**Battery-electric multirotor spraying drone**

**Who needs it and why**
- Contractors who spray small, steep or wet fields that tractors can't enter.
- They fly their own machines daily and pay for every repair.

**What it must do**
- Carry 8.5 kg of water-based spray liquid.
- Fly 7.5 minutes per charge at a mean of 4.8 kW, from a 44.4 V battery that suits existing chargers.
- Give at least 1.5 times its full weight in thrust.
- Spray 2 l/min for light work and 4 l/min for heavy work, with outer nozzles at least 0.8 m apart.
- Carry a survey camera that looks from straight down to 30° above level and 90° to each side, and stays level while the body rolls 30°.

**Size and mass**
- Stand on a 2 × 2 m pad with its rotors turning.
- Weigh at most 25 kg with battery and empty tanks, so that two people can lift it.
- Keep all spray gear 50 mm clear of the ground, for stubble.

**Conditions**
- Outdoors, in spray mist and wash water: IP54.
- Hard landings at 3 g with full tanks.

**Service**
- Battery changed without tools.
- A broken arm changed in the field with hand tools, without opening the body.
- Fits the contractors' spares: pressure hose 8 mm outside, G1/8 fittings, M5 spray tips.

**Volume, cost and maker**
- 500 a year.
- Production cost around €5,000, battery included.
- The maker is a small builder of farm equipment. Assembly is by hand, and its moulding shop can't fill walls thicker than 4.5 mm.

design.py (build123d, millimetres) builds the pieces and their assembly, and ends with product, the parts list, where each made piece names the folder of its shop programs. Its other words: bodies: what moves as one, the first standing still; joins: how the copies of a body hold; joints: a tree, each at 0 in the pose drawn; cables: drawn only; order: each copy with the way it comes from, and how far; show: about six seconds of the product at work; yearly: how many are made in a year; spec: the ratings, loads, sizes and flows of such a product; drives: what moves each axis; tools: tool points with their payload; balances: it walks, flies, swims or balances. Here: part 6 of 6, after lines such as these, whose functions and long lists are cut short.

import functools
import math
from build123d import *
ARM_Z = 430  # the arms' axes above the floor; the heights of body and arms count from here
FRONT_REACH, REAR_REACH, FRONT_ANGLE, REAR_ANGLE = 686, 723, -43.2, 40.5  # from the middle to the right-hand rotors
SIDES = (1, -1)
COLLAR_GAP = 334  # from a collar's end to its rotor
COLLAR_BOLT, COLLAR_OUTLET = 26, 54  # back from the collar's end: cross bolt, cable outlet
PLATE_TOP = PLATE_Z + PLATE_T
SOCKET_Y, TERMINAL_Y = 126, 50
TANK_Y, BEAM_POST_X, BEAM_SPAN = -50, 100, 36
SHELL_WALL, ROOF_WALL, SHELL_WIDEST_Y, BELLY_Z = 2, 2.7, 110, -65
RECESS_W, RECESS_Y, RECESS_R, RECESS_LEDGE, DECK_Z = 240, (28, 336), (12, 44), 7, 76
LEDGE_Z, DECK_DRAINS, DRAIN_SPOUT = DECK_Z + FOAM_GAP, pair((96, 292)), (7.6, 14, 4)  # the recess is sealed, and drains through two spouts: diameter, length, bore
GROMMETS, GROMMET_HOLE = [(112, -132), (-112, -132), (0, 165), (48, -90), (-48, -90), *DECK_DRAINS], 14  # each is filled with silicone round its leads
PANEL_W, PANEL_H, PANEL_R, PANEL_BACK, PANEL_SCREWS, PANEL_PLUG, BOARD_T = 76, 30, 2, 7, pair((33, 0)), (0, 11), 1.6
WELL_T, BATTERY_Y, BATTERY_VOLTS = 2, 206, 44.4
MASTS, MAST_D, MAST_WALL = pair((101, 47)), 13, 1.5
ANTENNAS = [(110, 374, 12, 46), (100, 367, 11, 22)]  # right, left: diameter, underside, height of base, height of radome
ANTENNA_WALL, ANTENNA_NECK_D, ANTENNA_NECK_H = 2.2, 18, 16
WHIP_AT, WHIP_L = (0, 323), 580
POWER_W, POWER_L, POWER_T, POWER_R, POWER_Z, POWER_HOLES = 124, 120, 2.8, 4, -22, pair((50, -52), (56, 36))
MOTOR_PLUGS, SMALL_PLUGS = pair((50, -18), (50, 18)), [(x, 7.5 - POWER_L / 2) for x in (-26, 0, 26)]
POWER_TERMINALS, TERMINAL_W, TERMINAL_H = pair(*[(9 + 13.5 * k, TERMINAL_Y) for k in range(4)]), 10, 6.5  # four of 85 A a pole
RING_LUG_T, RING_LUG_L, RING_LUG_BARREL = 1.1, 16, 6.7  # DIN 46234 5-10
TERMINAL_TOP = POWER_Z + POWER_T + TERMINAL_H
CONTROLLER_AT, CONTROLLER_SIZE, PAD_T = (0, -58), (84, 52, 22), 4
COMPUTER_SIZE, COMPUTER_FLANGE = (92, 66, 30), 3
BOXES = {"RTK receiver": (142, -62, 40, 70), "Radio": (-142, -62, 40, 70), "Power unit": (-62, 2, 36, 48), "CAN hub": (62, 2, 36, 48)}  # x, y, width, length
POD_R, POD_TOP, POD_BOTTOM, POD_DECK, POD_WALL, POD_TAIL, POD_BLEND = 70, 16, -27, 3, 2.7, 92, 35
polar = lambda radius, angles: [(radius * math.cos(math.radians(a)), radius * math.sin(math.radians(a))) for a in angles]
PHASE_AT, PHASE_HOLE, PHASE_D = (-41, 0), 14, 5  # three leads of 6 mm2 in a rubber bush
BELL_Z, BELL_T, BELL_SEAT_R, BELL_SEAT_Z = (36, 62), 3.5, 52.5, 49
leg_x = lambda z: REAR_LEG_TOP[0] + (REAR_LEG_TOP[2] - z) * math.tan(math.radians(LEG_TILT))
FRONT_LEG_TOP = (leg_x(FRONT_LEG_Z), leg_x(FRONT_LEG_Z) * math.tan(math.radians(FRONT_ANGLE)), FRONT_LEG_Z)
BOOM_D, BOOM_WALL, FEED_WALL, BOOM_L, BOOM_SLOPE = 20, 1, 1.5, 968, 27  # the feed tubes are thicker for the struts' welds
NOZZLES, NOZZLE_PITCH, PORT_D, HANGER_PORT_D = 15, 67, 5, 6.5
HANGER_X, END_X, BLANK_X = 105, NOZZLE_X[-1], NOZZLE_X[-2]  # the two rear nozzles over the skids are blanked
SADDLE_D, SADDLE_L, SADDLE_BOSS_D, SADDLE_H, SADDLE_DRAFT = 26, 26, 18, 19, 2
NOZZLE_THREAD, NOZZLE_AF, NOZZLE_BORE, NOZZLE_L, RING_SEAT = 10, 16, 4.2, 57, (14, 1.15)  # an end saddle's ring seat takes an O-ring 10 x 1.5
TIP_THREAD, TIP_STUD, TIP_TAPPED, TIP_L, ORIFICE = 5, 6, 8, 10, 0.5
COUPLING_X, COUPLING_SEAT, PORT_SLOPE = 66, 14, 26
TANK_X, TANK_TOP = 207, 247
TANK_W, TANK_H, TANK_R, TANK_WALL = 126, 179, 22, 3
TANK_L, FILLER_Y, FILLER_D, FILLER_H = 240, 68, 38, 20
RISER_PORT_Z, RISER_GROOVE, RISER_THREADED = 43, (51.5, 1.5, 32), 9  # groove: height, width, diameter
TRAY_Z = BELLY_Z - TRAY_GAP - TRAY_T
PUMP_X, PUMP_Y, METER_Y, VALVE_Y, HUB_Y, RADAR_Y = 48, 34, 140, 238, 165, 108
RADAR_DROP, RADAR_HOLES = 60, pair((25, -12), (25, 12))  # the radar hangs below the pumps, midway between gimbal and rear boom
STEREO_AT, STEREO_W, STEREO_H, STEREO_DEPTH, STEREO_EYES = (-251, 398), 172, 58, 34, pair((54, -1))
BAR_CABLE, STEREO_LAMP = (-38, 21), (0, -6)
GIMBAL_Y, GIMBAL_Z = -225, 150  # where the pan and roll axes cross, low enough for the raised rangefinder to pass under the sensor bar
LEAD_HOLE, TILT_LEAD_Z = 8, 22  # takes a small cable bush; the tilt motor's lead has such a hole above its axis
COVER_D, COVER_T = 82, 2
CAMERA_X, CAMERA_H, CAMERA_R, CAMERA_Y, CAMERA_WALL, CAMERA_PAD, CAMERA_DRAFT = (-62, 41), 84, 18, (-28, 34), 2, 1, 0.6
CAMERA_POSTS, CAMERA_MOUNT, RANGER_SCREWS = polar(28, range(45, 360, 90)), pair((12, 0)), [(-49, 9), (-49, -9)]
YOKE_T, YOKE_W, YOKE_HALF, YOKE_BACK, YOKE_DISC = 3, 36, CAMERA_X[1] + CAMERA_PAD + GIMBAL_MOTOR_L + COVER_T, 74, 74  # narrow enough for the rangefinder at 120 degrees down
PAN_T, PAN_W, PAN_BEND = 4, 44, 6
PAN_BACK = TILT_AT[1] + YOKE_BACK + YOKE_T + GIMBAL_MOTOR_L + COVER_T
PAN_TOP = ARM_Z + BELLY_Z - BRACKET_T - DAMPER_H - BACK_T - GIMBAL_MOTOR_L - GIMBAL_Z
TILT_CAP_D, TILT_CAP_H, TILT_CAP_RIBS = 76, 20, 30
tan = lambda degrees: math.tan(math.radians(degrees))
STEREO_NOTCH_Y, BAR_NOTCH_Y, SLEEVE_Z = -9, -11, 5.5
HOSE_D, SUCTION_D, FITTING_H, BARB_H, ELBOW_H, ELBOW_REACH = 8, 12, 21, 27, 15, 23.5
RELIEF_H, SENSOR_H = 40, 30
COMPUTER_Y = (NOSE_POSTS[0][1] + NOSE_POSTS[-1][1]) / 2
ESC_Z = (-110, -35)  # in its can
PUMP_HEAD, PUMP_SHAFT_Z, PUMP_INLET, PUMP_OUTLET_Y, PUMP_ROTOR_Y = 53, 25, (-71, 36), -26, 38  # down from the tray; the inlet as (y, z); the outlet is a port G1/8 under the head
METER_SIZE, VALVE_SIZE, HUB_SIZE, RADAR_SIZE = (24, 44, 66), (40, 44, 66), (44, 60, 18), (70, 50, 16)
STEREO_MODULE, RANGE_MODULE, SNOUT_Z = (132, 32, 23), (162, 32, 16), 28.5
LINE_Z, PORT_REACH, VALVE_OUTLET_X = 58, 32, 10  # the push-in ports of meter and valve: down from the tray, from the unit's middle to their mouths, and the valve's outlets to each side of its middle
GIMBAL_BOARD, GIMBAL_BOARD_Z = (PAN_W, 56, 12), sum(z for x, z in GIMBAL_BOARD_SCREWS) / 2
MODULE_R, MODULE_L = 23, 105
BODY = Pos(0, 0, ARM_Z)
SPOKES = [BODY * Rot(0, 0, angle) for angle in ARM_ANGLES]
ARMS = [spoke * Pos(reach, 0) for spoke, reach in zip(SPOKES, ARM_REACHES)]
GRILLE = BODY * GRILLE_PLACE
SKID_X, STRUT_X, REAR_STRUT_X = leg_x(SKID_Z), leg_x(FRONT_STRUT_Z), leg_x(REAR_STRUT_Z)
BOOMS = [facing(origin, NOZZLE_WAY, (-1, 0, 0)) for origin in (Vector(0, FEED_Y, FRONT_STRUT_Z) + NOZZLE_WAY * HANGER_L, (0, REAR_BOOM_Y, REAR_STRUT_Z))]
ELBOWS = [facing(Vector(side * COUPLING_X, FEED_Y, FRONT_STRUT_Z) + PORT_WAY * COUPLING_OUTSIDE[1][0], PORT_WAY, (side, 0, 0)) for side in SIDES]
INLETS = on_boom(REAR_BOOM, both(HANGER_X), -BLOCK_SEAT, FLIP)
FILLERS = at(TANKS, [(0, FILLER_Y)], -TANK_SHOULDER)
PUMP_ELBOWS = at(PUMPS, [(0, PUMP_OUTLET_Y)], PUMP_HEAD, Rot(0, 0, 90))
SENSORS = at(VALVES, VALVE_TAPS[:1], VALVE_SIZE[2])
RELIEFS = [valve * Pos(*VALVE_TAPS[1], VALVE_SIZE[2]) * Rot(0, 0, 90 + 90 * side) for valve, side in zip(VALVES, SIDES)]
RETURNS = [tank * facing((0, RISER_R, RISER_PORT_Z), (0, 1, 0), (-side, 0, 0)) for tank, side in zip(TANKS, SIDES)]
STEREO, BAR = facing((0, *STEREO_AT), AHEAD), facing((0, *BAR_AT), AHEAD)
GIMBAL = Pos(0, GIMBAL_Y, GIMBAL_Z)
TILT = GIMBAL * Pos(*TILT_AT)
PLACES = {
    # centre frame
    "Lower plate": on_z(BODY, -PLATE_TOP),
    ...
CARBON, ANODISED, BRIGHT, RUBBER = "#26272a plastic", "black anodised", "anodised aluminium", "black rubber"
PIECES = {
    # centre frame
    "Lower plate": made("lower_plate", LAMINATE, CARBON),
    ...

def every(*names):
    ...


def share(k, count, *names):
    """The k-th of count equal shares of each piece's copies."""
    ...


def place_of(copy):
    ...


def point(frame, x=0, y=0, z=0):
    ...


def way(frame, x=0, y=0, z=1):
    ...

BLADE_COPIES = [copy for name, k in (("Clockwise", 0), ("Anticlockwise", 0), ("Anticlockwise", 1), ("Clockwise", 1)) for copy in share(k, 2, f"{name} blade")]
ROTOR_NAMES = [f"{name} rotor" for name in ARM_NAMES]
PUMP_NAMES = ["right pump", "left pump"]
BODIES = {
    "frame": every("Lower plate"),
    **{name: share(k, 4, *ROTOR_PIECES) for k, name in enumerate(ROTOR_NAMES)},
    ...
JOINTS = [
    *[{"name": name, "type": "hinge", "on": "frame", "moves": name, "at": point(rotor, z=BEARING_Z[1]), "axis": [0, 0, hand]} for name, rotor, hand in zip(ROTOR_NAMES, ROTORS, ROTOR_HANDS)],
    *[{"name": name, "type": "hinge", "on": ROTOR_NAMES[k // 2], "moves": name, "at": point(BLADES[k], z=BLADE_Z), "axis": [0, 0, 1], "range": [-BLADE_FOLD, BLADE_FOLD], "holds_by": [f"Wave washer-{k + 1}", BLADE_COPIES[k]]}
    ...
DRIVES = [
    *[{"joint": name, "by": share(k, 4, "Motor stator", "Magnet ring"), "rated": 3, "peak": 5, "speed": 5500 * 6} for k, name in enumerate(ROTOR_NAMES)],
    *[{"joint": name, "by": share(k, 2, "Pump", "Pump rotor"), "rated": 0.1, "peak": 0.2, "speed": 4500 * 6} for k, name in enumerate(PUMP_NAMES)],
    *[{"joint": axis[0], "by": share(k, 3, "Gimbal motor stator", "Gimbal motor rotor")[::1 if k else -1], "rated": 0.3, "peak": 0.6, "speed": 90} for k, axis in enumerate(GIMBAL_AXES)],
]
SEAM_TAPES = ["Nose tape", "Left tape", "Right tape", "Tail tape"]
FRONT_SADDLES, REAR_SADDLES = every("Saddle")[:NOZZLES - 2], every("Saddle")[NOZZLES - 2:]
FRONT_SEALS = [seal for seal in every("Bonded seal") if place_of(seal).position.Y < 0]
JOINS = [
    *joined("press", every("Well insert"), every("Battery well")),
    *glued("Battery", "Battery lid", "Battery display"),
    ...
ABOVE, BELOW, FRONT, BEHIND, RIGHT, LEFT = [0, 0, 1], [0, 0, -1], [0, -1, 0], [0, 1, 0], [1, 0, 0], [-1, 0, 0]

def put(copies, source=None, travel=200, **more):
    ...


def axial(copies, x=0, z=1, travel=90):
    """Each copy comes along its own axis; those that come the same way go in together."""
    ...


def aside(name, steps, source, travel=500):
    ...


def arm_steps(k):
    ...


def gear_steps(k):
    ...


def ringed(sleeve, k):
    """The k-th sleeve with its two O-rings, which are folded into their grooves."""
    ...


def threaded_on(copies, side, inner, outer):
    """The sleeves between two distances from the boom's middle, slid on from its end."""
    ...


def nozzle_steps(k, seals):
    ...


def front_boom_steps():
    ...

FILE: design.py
def rear_boom_steps():
    sleeves, steps = REAR_SADDLES + every("Boom tee") + share(1, 2, "Rail clamp"), put(every("Rear nozzle tube"))
    for k, side in enumerate(SIDES):
        steps += threaded_on(sleeves, side, k * 2 - 1, HANGER_X) + aside(f"inlet {k + 1}", ringed(f"Inlet block-{k + 1}", k + 8), [side, 0, 0]) + threaded_on(sleeves, side, HANGER_X, BOOM_L)
    steps += put(["Boom rail-2"], RIGHT, BOOM_L + 20) + axial([seal for seal in every("Bonded seal") if seal not in FRONT_SEALS]) + axial(every("Bleed screw")[4:] + every("Drain screw")[2:] + every("Inlet fitting"))
    return steps + nozzle_steps(1, every("Port seal")[NOZZLES - 2:]) + axial(every("Plug screw")[2:4]) + one_by_one(None, "Clamp screw", "Clamp nut") + put(every("Rear strut"), FRONT)


def one_by_one(source, *names):
    return [step for name in names for step in (put(every(name), source) if source else axial(every(name)))]


def riser_steps(k):
    own = lambda *names: share(k, 2, *names)
    return (put(own("Tank riser")) + axial(own("Neck key")) + put(own("Neck O-ring"), BELOW) + put(own("Neck nut"), ABOVE) + axial(own("Tank fitting", "Purge valve", "Return elbow")) + axial(own("Dip barb"))
            + put(own("Dip hose"), BELOW) + put(own("Strainer"), BELOW))


gimbal_motor = lambda k: share(k, 3, "Gimbal motor stator", "Gimbal motor rotor")
WELL_STEPS = put(every("Battery well")) + one_by_one(None, "Well insert", "Deck seal", "Battery seal", "Whip aerial", "Whip nut")
DECK_STEPS = put(every("Upper plate")) + one_by_one(None, *BOXES, "Box screw", "Controller pad", "Flight controller", "Battery socket", "Socket screw", "Mast foot", "Mast nut")
GRILLE_STEPS = put(every("Nose grille")) + axial(every("Vent membrane", "Panel seal"), z=-1)
PANEL_STEPS = put(every("Panel board")) + one_by_one(None, "Panel button", "Green lamp", "Red lamp") + aside("grille", GRILLE_STEPS, way(GRILLE), 90) + axial(every("Panel screw"))
TRAY_STEPS = (put(every("Pump tray")) + [step for k in range(2) for step in put(share(k, 2, "Pump", "Pump rotor"), BELOW)] + one_by_one(BELOW, "Pump elbow", "Flow meter", "Boom valve", "Relief valve", "Pressure sensor", "Spray controller")
              + aside("radar", put(every("Height radar")) + put(every("Radar standoff"), ABOVE), BELOW) + one_by_one(ABOVE, "Unit screw", "Tray spacer"))
BEAM_STEPS = put(every("Tank beam")) + aside("right riser", riser_steps(0), BELOW) + aside("left riser", riser_steps(1), BELOW) + axial(every("Riser bolt", "Beam post"))
STEREO_STEPS = put(every("Stereo back")) + one_by_one(FRONT, "Stereo module", "Stereo lamp", "Cable sleeve", "Stereo case", "Lens bezel", "Stereo lens") + axial(share(0, 2, "Case screw"))
BAR_STEPS = put(every("Sensor back")) + axial(["Lead bush-1"]) + one_by_one(FRONT, "Range module", "Sensor case") + axial(share(1, 2, "Case screw"))
NOSE_STEPS = put(every("Nose bracket")) + aside("stereo bar", STEREO_STEPS, FRONT) + aside("sensor bar", BAR_STEPS, FRONT) + axial(every("Module screw")) + put(every("Gimbal damper"), BELOW)
PAN_STEPS = (put(gimbal_motor(0)) + one_by_one(ABOVE, "Damper plate", "Pan rotor screw") + put(every("Pan arm"), BELOW) + put(every("Gimbal controller"), FRONT) + axial(every("Pan arm screw"))
             + put(["Motor cover-1"], FRONT) + put(gimbal_motor(1), FRONT) + axial(every("Roll stator screw")) + one_by_one(FRONT, "Roll yoke", "Yoke screw") + axial(every("Axis bush")[:3], travel=30))
BLOCK_STEPS = put(every("Camera tail")) + put(every("Camera module"), FRONT) + [step for disc in every("Trim weight") for step in put([disc], BEHIND)] + axial(every("Trim screw"))
CAMERA_STEPS = (put(every("Camera shell")) + put(gimbal_motor(2), RIGHT) + axial(every("Tilt rotor screw")) + put(["Motor cover-2"], RIGHT) + one_by_one(LEFT, "Idler hub")
                + put(every("Idler bearing inner ring", "Idler bearing outer ring"), LEFT) + one_by_one(FRONT, "Rangefinder", "Lens barrel", "Lens ring", "Camera lens") + one_by_one(BEHIND, "Rangefinder screw", "Camera standoff")
                + put(every("Camera back"), BEHIND) + aside("camera block", BLOCK_STEPS, BEHIND) + axial(every("Camera back screw")))
# Leads and hoses go in with the units that they join, and those of an arm before it enters its collar; the steps leave them out
ORDER = [
    *put(every("Lower plate")), *put(every("Board standoff"), ABOVE), *axial(share(0, 2, "Board screw")), *aside("power board", put(every("Power board")) + put(every("Battery terminal"), ABOVE) + put(every("Pin pad"), BELOW), ABOVE), *axial(share(1, 2, "Board screw")),
    *one_by_one(ABOVE, "Standoff", "Beam standoff", "Front collar", "Rear collar"), *one_by_one(BELOW, "Lower frame screw", "Belly post"),
    *aside("deck", DECK_STEPS, ABOVE), *one_by_one(ABOVE, "Ring lug", "Terminal screw", "Terminal hood"), *aside("well", WELL_STEPS, ABOVE), *one_by_one(ABOVE, "Image computer", "Upper frame screw"), *axial(every("Arm boot", "Collar seal"), travel=200),
    *[step for k in range(4) for step in arm_steps(k)],
    *aside("belly", put(every("Lower shell")) + put(every("Grommet", "Drain valve"), BELOW) + put(every(*SEAM_TAPES), ABOVE), BELOW),
    *aside("tray", TRAY_STEPS, BELOW), *axial(every("Tray screw")), *aside("tank rack", BEAM_STEPS, BELOW), *axial(every("Beam screw")), *aside("nose", NOSE_STEPS, BELOW), *axial(every("Bracket screw")),
    *aside("gimbal", PAN_STEPS, BELOW), *axial(every("Damper screw")), *aside("camera", CAMERA_STEPS, FRONT), *one_by_one(None, "Idler axle", "Axle screw"),
    *axial(["Axis bush-4", "Lead bush-2", "Axle liner-1"]), *one_by_one(None, "Tilt cap", "Tilt stator screw"),
    *aside("roof", put(every("Upper shell")) + aside("panel", PANEL_STEPS, FRONT), ABOVE), *axial(every("Shell screw")),
    *put(every("Tank"), BELOW), *axial(every("Neck lock screw"), travel=15),
    *gear_steps(0), *gear_steps(1), *aside("front boom", front_boom_steps(), FRONT), *aside("rear boom", rear_boom_steps(), BEHIND), *axial(every("Pinch screw"), travel=40),
    *[step for nut in every("Pinch nut") for step in put([nut], path=[way(place_of(nut), z=12), [0, 0, -200]])],
    *one_by_one(ABOVE, "Right mast", "Left mast", "Right antenna base", "Left antenna base", "Patch antenna", "Right radome", "Left radome"), *axial(every("Mast screw"), travel=5),
    *one_by_one(ABOVE, "Pivot sleeve", "Blade washer"), *put(BLADE_COPIES, ABOVE), *one_by_one(ABOVE, "Wave washer", "Hub cap", "Blade pin", "Hub cover", "Cover screw"),
    *put(every("Battery", "Battery lid", "Battery display"), ABOVE, 650), *axial(every("Battery thumb screw")),
    *put(every("Spray liquid"), in_place="poured"), *put(every("Filler cap"), ABOVE, 25),
]

# ---------------------------------------------------------------- cables and hoses
# Plugs, cable ties and the clips on the suction barbs are left out, and a hose ends at its barb's tip or its port's mouth
# The power board's plugs are set in silicone once they are mated, and all others are sealed ones; the leads of an arm part at plugs in its collar, with slack to draw them out
BEND = 3.2  # radius of a bend, in diameters


def cable(d, *corners, finish=RUBBER, hangs=()):
    """Straight runs between corners, each rounded, widely where it hangs free; a corner is a point of the frame, or (body, point)."""
    bodies, points = zip(*[(c[0], Vector(*c[1])) if isinstance(c[0], str) else ("frame", Vector(*c)) for c in corners])
    runs = [b - a for a, b in zip(points, points[1:])]
    ways = [run.normalized() for run in runs]
    through = [(bodies[0], points[0], ways[0])]
    for k in range(1, len(runs)):
        back = 0.48 * min(runs[k - 1].length, runs[k].length) if k in hangs else BEND * d * tan(ways[k - 1].get_angle(ways[k]) / 2)
        through += [(bodies[k], points[k] - ways[k - 1] * back, ways[k - 1]), (bodies[k], points[k] + ways[k] * back, ways[k])]
    through.append((bodies[-1], points[-1], ways[-1]))
    return {"d": d, "finish": finish, "through": [[body, [round(v, 2) for v in p], [round(v, 3) for v in w]] for body, p, w in through]}


def inside(*points):
    return [point(BODY, *p) for p in points]


def of(body, *points):
    return [(body, point(GIMBAL if body == "pan" else TILT, *p)) for p in points]


RED, PLUG_Z, DECK_RUN, LOFT_RUN = "#b8241c plastic", POWER_Z + 7, PLATE_TOP + 9, 18
ESC_TOP = POD_BOTTOM + ESC_Z[1]


def arm_cables(k):
    spoke, arm, (x, y) = SPOKES[k], ARMS[k], MOTOR_PLUGS[k]
    side, fore, edge = math.copysign(1, x), -math.copysign(1, y), POWER_W / 2
    hand, power = side * fore, []
    for pole, finish in ((-side, RED), (side, RUBBER)):
        outer = pole * fore
        out, across, down = side * (edge + 64 + 3 * outer), hand * (13 + 3 * outer), 8 + 4 * outer
        power.append(cable(PHASE_D, *inside((side * edge, y + 5.45 * pole, PLUG_Z), (out, y + 5.45 * pole, PLUG_Z), (out, 4 * y, PLUG_Z)), point(spoke, 160, across, -6), point(arm, down, across, -6), point(arm, down, across, ESC_TOP), finish=finish))
    signal = cable(3, *from_hub(k), point(spoke, 120, -6 * hand, 14), point(spoke, 220, -12 * hand, -4), point(arm, 0, -12 * hand, -4), point(arm, 0, -12 * hand, ESC_TOP))
    phases = [cable(PHASE_D, *[point(arm, px + u, v, z) for px, z in ((PHASE_AT[0], BELL_Z[0] - 4.5), (PHASE_AT[0], 0.4 * u - 10), (-15, 0.4 * u - 38), (-15, ESC_TOP))]) for u, v in polar(2.9, (0, 120, 240))]
    return power + [signal] + phases


def battery_lead(x, y):
    """From its lug down into a drip loop, and up to the socket."""
    z = TERMINAL_TOP + RING_LUG_BARREL / 2
    return cable(6.5, *inside((x, y + RING_LUG_L, z), (x, y + RING_LUG_L + 7, z), (0.6 * x, SOCKET_Y, -30), (0.6 * x, SOCKET_Y, PLATE_TOP)), finish=RED if x > 0 else RUBBER)


def from_hub(k, z=LOFT_RUN):
    """From the CAN hub's k-th socket down between the plates."""
    x, y = 14 - 28 * (k % 2), 5 * k - 10
    return inside((44, y, DECK_RUN), (x, y, DECK_RUN), (x, y, z))


def side_cables(k, side):
    """What the right (1) and the left (-1) side have alike."""
    flip = lambda *points: [(side * x, y, z) for x, y, z in points]
    front, rear = (reach - COLLAR_GAP - COLLAR_OUTLET for reach in (FRONT_REACH, REAR_REACH))
    level, port = ARM_Z + TRAY_Z - LINE_Z, TANK_TOP + RISER_PORT_Z
    hub, leg_y, notch = ARM_Z + TRAY_Z - 4, FRONT_LEG_TOP[1] + 21, (STEREO_AT[0] - SLEEVE_Z, STEREO_AT[1] + STEREO_NOTCH_Y)
    leads = [
        cable(8, *inside(*flip((20, COMPUTER_Y, PLATE_TOP), (20, COMPUTER_Y, 4), (72, COMPUTER_Y, 4))), point(SPOKES[k], 203, -50 * side, 4), point(SPOKES[k], 230, 0, 4), point(SPOKES[k], front, 0, 4), point(SPOKES[k], front, 0, -52),
              *flip((160, -250, 358), (116, *notch), (STEREO_MODULE[0] / 2, *notch)), hangs=[7]),
        cable(4, *from_hub(k + 4, 7), point(SPOKES[k + 2], 120, 0, 7), point(SPOKES[k + 2], rear, 0, 0), point(SPOKES[k + 2], rear, 0, -70),
              *flip((TANK_X, 130, 250), (TANK_X, 70, 350), (TANK_X, TANK_Y + FILLER_Y, 330)), point(FILLERS[k], z=FILLER_H), hangs=[7, 8]),
        cable(3, *inside(*flip((62, -22, DECK_RUN), (62, -45, DECK_RUN), (CONTROLLER_SIZE[0] / 2, -45, DECK_RUN)))),
        cable(4, *inside(*flip((CONTROLLER_SIZE[0] / 2, -70, DECK_RUN), (122, -70, DECK_RUN)))),
        cable(5, *flip((18, HUB_Y - HUB_SIZE[1] / 2, hub), (18, PUMP_Y + 56, hub))),
        cable(3, *flip((HUB_SIZE[0] / 2, METER_Y, hub), (PUMP_X - METER_SIZE[0] / 2, METER_Y, hub))),
        cable(3, *flip((12, HUB_Y + HUB_SIZE[1] / 2, hub), (12, VALVE_Y, hub), (PUMP_X - VALVE_SIZE[0] / 2, VALVE_Y, hub))),
        cable(3, point(SENSORS[k], z=SENSOR_H), point(SENSORS[k], z=SENSOR_H + 12), *flip((12, HUB_Y + 20, level - 50), (12, HUB_Y + 20, ARM_Z + TRAY_Z - HUB_SIZE[2]))),
    ]
    inlet, valve = ARM_Z + TRAY_Z - PUMP_INLET[1], VALVE_Y + PORT_REACH
    suction = [point(PLACES["Tank fitting"][k], z=BARB_H), *flip((140, TANK_Y, port), (112, -82, 305), (PUMP_X, -82, inlet), (PUMP_X, PUMP_Y + PUMP_INLET[0], inlet))]
    hoses = [
        [point(PUMP_ELBOWS[k], ELBOW_REACH, 0, ELBOW_H), point(PUMP_ELBOWS[k], ELBOW_REACH + 40, 0, ELBOW_H), *flip((PUMP_X, METER_Y - PORT_REACH - 8, level), (PUMP_X, METER_Y - PORT_REACH, level))],
        flip((PUMP_X, METER_Y + PORT_REACH, level), (PUMP_X, VALVE_Y - PORT_REACH, level)),
        [point(RELIEFS[k], ELBOW_REACH, 0, ELBOW_H), point(RELIEFS[k], 86, 0, ELBOW_H), point(RETURNS[k], TANK_X - PUMP_X - 86, 0, ELBOW_H), point(RETURNS[k], ELBOW_REACH, 0, ELBOW_H)],
        [*flip((PUMP_X - VALVE_OUTLET_X, valve, level), (PUMP_X - VALVE_OUTLET_X, 310, level)), point(INLETS[k], z=90), point(INLETS[k], z=FITTING_H)],
        [*flip((PUMP_X + VALVE_OUTLET_X, valve, level), (PUMP_X + VALVE_OUTLET_X, 300, level), (120, 300, 335), (120, -100, 335), (245, -150, 385), (leg_x(375), leg_y + 4, 375), (leg_x(200), leg_y, 200), (STRUT_X - 24, leg_y - 6, 132), (STRUT_X - 22, -305, 134),
               (STRUT_X, -350, 135)), point(ELBOWS[k], STRUT_X - COUPLING_X, 0, ELBOW_H), point(ELBOWS[k], ELBOW_REACH, 0, ELBOW_H)],
    ]
    drain = cable(9, *inside(*[(*DECK_DRAINS[k], z) for z in (DECK_Z - WELL_T - DRAIN_SPOUT[1], BELLY_Z - 10)]), finish="clear")
    return leads + [drain, cable(SUCTION_D, *suction, finish="black plastic")] + [cable(HOSE_D, *hose, finish="black plastic") for hose in hoses]


def coax(k, *run):
    """Along the deck, down through a window and up the mast."""
    return cable(3, *inside(*[(x, y, DECK_RUN) for x, y in run], (*run[-1], 4), (*MASTS[k], 4), (*MASTS[k], ANTENNAS[k][1] + ANTENNA_WALL)))


BOARD_EDGE_Y, GIMBAL_BOARD_Y, GIMBAL_BOARD_TOP = -POWER_L / 2, PAN_BACK - GIMBAL_BOARD[2] / 2, GIMBAL_BOARD_Z + GIMBAL_BOARD[1] / 2
CAP_END, LINER_END = YOKE_HALF + YOKE_T + TILT_CAP_H, -YOKE_HALF - 2
# Rail 44.4 V, 120 A in hover with full tanks and 286 A at peak: battery > socket > four leads of 10 mm2 and terminals of 85 A a pole > power board > four speed controllers
#   (70 of 80 A; a 90 A plug, leads of 6 mm2 and a CAN lead each) > three phases of 6 mm2 to each stator.
#   Fused on the board: power unit (5 A), spray controller (10 A), image computer (5 A). The battery's own switch and the radio's stop command cut the drives.
# Rails 12 V and 5 V, 3 A each, from the power unit: flight controller > RTK receiver (two coaxial leads) and radio (whip); CAN hub > speed controllers, spray controller, level sensors.
# Rails 12 V, 5 A, and 5 V, from the image computer: stereo cameras, range sensors, panel board (5 V), camera and rangefinder; gimbal controller > pan, roll and tilt motors with their encoders.
# Spray controller: both pumps (44.4 V, 1.4 A); valves, flow meters, pressure sensors and radar (12 V). Liquid: tank > pump > meter > valve > both booms; relief valve > tank.
#   The valves only choose the booms, and open before a pump starts; the pumps' speed sets the rate, at 1.5 to 3.2 bar:
#   1.5 litres a minute from the rear boom alone up to 4.6 from all 28 tips, and down to 0.5 with the finest tips of the range.
CABLES = [
    *[battery_lead(x, y) for x, y in POWER_TERMINALS],
    *[lead for k in range(4) for lead in arm_cables(k)],
    *[lead for k, side in enumerate(SIDES) for lead in side_cables(k, side)],
    cable(4, *inside((-26, BOARD_EDGE_Y, PLUG_Z), (-26, -80, PLUG_Z), (-26, -80, 14), (-18, 22, 14), (-18, 22, DECK_RUN), (-44, 22, DECK_RUN))),
    cable(5, *inside((0, BOARD_EDGE_Y, PLUG_Z), (0, -70, PLUG_Z), (0, -104, PLUG_Z + 14), (0, -104, -42), (-1.5, HUB_Y, -42), (-1.5, HUB_Y, TRAY_Z))),
    cable(4, *inside((26, BOARD_EDGE_Y, PLUG_Z), (26, -90, PLUG_Z), (8, -128, PLUG_Z), (8, -128, PLATE_TOP))),
    cable(3, *from_hub(6)[:2], *inside((14, 20, LOFT_RUN + 2), (42, 78, LOFT_RUN + 2), (42, 140, 0), (3, HUB_Y, -45), (3, HUB_Y, TRAY_Z))),
    cable(3, *inside((-44, -18, DECK_RUN), (44, -18, DECK_RUN))),
    cable(4, *inside((0, CONTROLLER_AT[1] - CONTROLLER_SIZE[1] / 2, 50), (0, COMPUTER_Y + COMPUTER_SIZE[1] / 2, 50))),
    cable(3, *inside((PANEL_PLUG[0], COMPUTER_Y - COMPUTER_SIZE[1] / 2, DECK_RUN)), point(GRILLE, *PANEL_PLUG, -30), point(GRILLE, *PANEL_PLUG, -PANEL_BACK - BOARD_T)),
    cable(3, *inside((0, HUB_Y - 10, TRAY_Z - HUB_SIZE[2]), (0, HUB_Y - 10, TRAY_Z - RADAR_DROP - 8), (0, RADAR_Y + RADAR_SIZE[1] / 2, TRAY_Z - RADAR_DROP - 8))),
    coax(0, (148, -27), (148, 30)),
    coax(1, (134, -27), (134, 32), (-134, 32)),
    cable(3, *inside((-142, -27, DECK_RUN), (-142, 40, DECK_RUN), (-84, 120, DECK_RUN), (-84, WHIP_AT[1], DECK_RUN), (*WHIP_AT, DECK_RUN), (*WHIP_AT, DECK_Z - 12))),
    # to the range sensors, and on to the rangefinder; both leads to the gimbal hang in a loop behind it, long enough for all of pan and roll
    cable(4, *inside((-10, -128, PLATE_TOP), (-10, -128, 0), (-18, -90, -20), (-18, -90, -45), (*GROMMETS[4], -45)), (*GROMMETS[4], 328), point(BAR, *BAR_CABLE, -40), point(BAR, *BAR_CABLE, 6)),
    cable(6, point(BAR, -RANGE_MODULE[0] / 2, BAR_NOTCH_Y, 5), point(BAR, -116, BAR_NOTCH_Y, 5), (-140, -90, 200), (-128, -110, 150), *of("roll", (-100, 0, 0), (LINER_END, 0, 0)), hangs=[2, 3]),
    cable(2.5, *of("camera", (-MODULE_R, -15, 0), (RANGER_SCREWS[0][0], -15, 0), (RANGER_SCREWS[0][0], CAMERA_Y[0], 0))),
    # to the camera, through the hollow tilt motor
    cable(8, *inside((0, COMPUTER_Y, PLATE_TOP), (0, COMPUTER_Y, -42), (*GROMMETS[0], -42)), (*GROMMETS[0], 315), (124, -20, 200), (124, -60, 135), *of("roll", (CAP_END + 22, 0, 0), (YOKE_HALF, 0, 0)), hangs=[3, 4, 5]),
    # both sheaths end in their bushes, which grip them; inside, loose bundles of fine wires take the twist of the tilt
    *[cable(2.5, *of("roll", (start, 0, 0)), *of("camera", (math.copysign(MODULE_R, start), 0, 0))) for start in (LINER_END, YOKE_HALF)],

    # to the gimbal controller, through the hollow pan motor, and from it to the motors
    cable(3, *inside((-2, -128, PLATE_TOP), (-2, -128, 0), (24, -90, -20), (24, -90, -46), (*GROMMETS[3], -46)), (*GROMMETS[3], 352), (0, -170, 357.5), (0, GIMBAL_Y, 357.5),
          *of("pan", (0, 0, PAN_TOP - 22), (0, GIMBAL_BOARD_Y, PAN_TOP - 22), (0, GIMBAL_BOARD_Y, GIMBAL_BOARD_TOP))),
    cable(3, *of("pan", (14, GIMBAL_BOARD_Y, GIMBAL_BOARD_TOP), (14, GIMBAL_BOARD_Y, PAN_TOP - 16), (25.5, 0, PAN_TOP - 16), (25.5, 0, PAN_TOP))),
    cable(3, *of("pan", (-PAN_W / 2, GIMBAL_BOARD_Y, 70), (-36, GIMBAL_BOARD_Y, 70), (-36, 102, 50), (0, 102, 0), (0, PAN_BACK - COVER_T - 2, 0))),
    cable(3, *of("pan", (PAN_W / 2, GIMBAL_BOARD_Y, 70), (60, GIMBAL_BOARD_Y, 70)), *of("roll", (71.5, YOKE_BACK + 12, 0), (71.5, 30, 0), (83, 18, TILT_LEAD_Z), (83, 0, TILT_LEAD_Z), (YOKE_HALF - COVER_T, 0, TILT_LEAD_Z))),
]

# From each strainer to its pump's hose, and from each boom's inlet to its middle nozzle
NOZZLE_TIPS = [point(boom, z=SADDLE_H + NOZZLE_L + TIP_L - 0.4) for boom in BOOMS]
FLOWS = [
    *[{"of": "water", "bar": 0, "in": point(strainer, z=-12), "out": point(fitting, z=BARB_H - 2), "bore": 5} for strainer, fitting in zip(PLACES["Strainer"], PLACES["Tank fitting"])],
    *[{"of": "water", "bar": 3.5, "in": inlet, "out": tip, "bore": ORIFICE} for inlet, tip in zip((point(ELBOWS[0], ELBOW_REACH - 2, 0, ELBOW_H), point(INLETS[0], z=FITTING_H - 2)), NOZZLE_TIPS)],
]
SPIN = lambda turns: {name: 360 * turns for name in ROTOR_NAMES + PUMP_NAMES}
product = {
    "name": "Agricultural spraying drone",
    "yearly": 500,
    "balances": True,
    "pieces": PIECES,
    "bodies": BODIES,
    "joins": JOINS,
    "joints": JOINTS,
    "drives": DRIVES,
    "tools": [{"on": "Tank beam-1", "at": [0, TANK_Y, TANK_TOP - TANK_H / 2], "payload_kg": 8.5}],  # both tanks full
    "cables": CABLES,
    "order": ORDER,
    "show": [
        {"move": {**SPIN(2), "tilt": -60}, "seconds": 1.5, "steady": True},
        {"move": {**SPIN(5), "pan": 60, "roll": 20}, "seconds": 1.5, "steady": True},
        {"move": {**SPIN(8), "pan": -60, "roll": -20, "tilt": -30}, "seconds": 1.5, "steady": True},
        {"move": {**SPIN(11), "pan": 0, "roll": 0, "tilt": 0}, "seconds": 1.5, "steady": True},
    ],
    # Seam, arms, grille and battery well are sealed against spray and wash water; the bay breathes through the grille's membranes, and its boards are varnished
    "spec": {"grams": 23500, "volts": BATTERY_VOLTS, "watts": 4800, "run_hours": 0.125, "ip": 54, "use": "vehicle, outdoor", "flows": FLOWS},
}
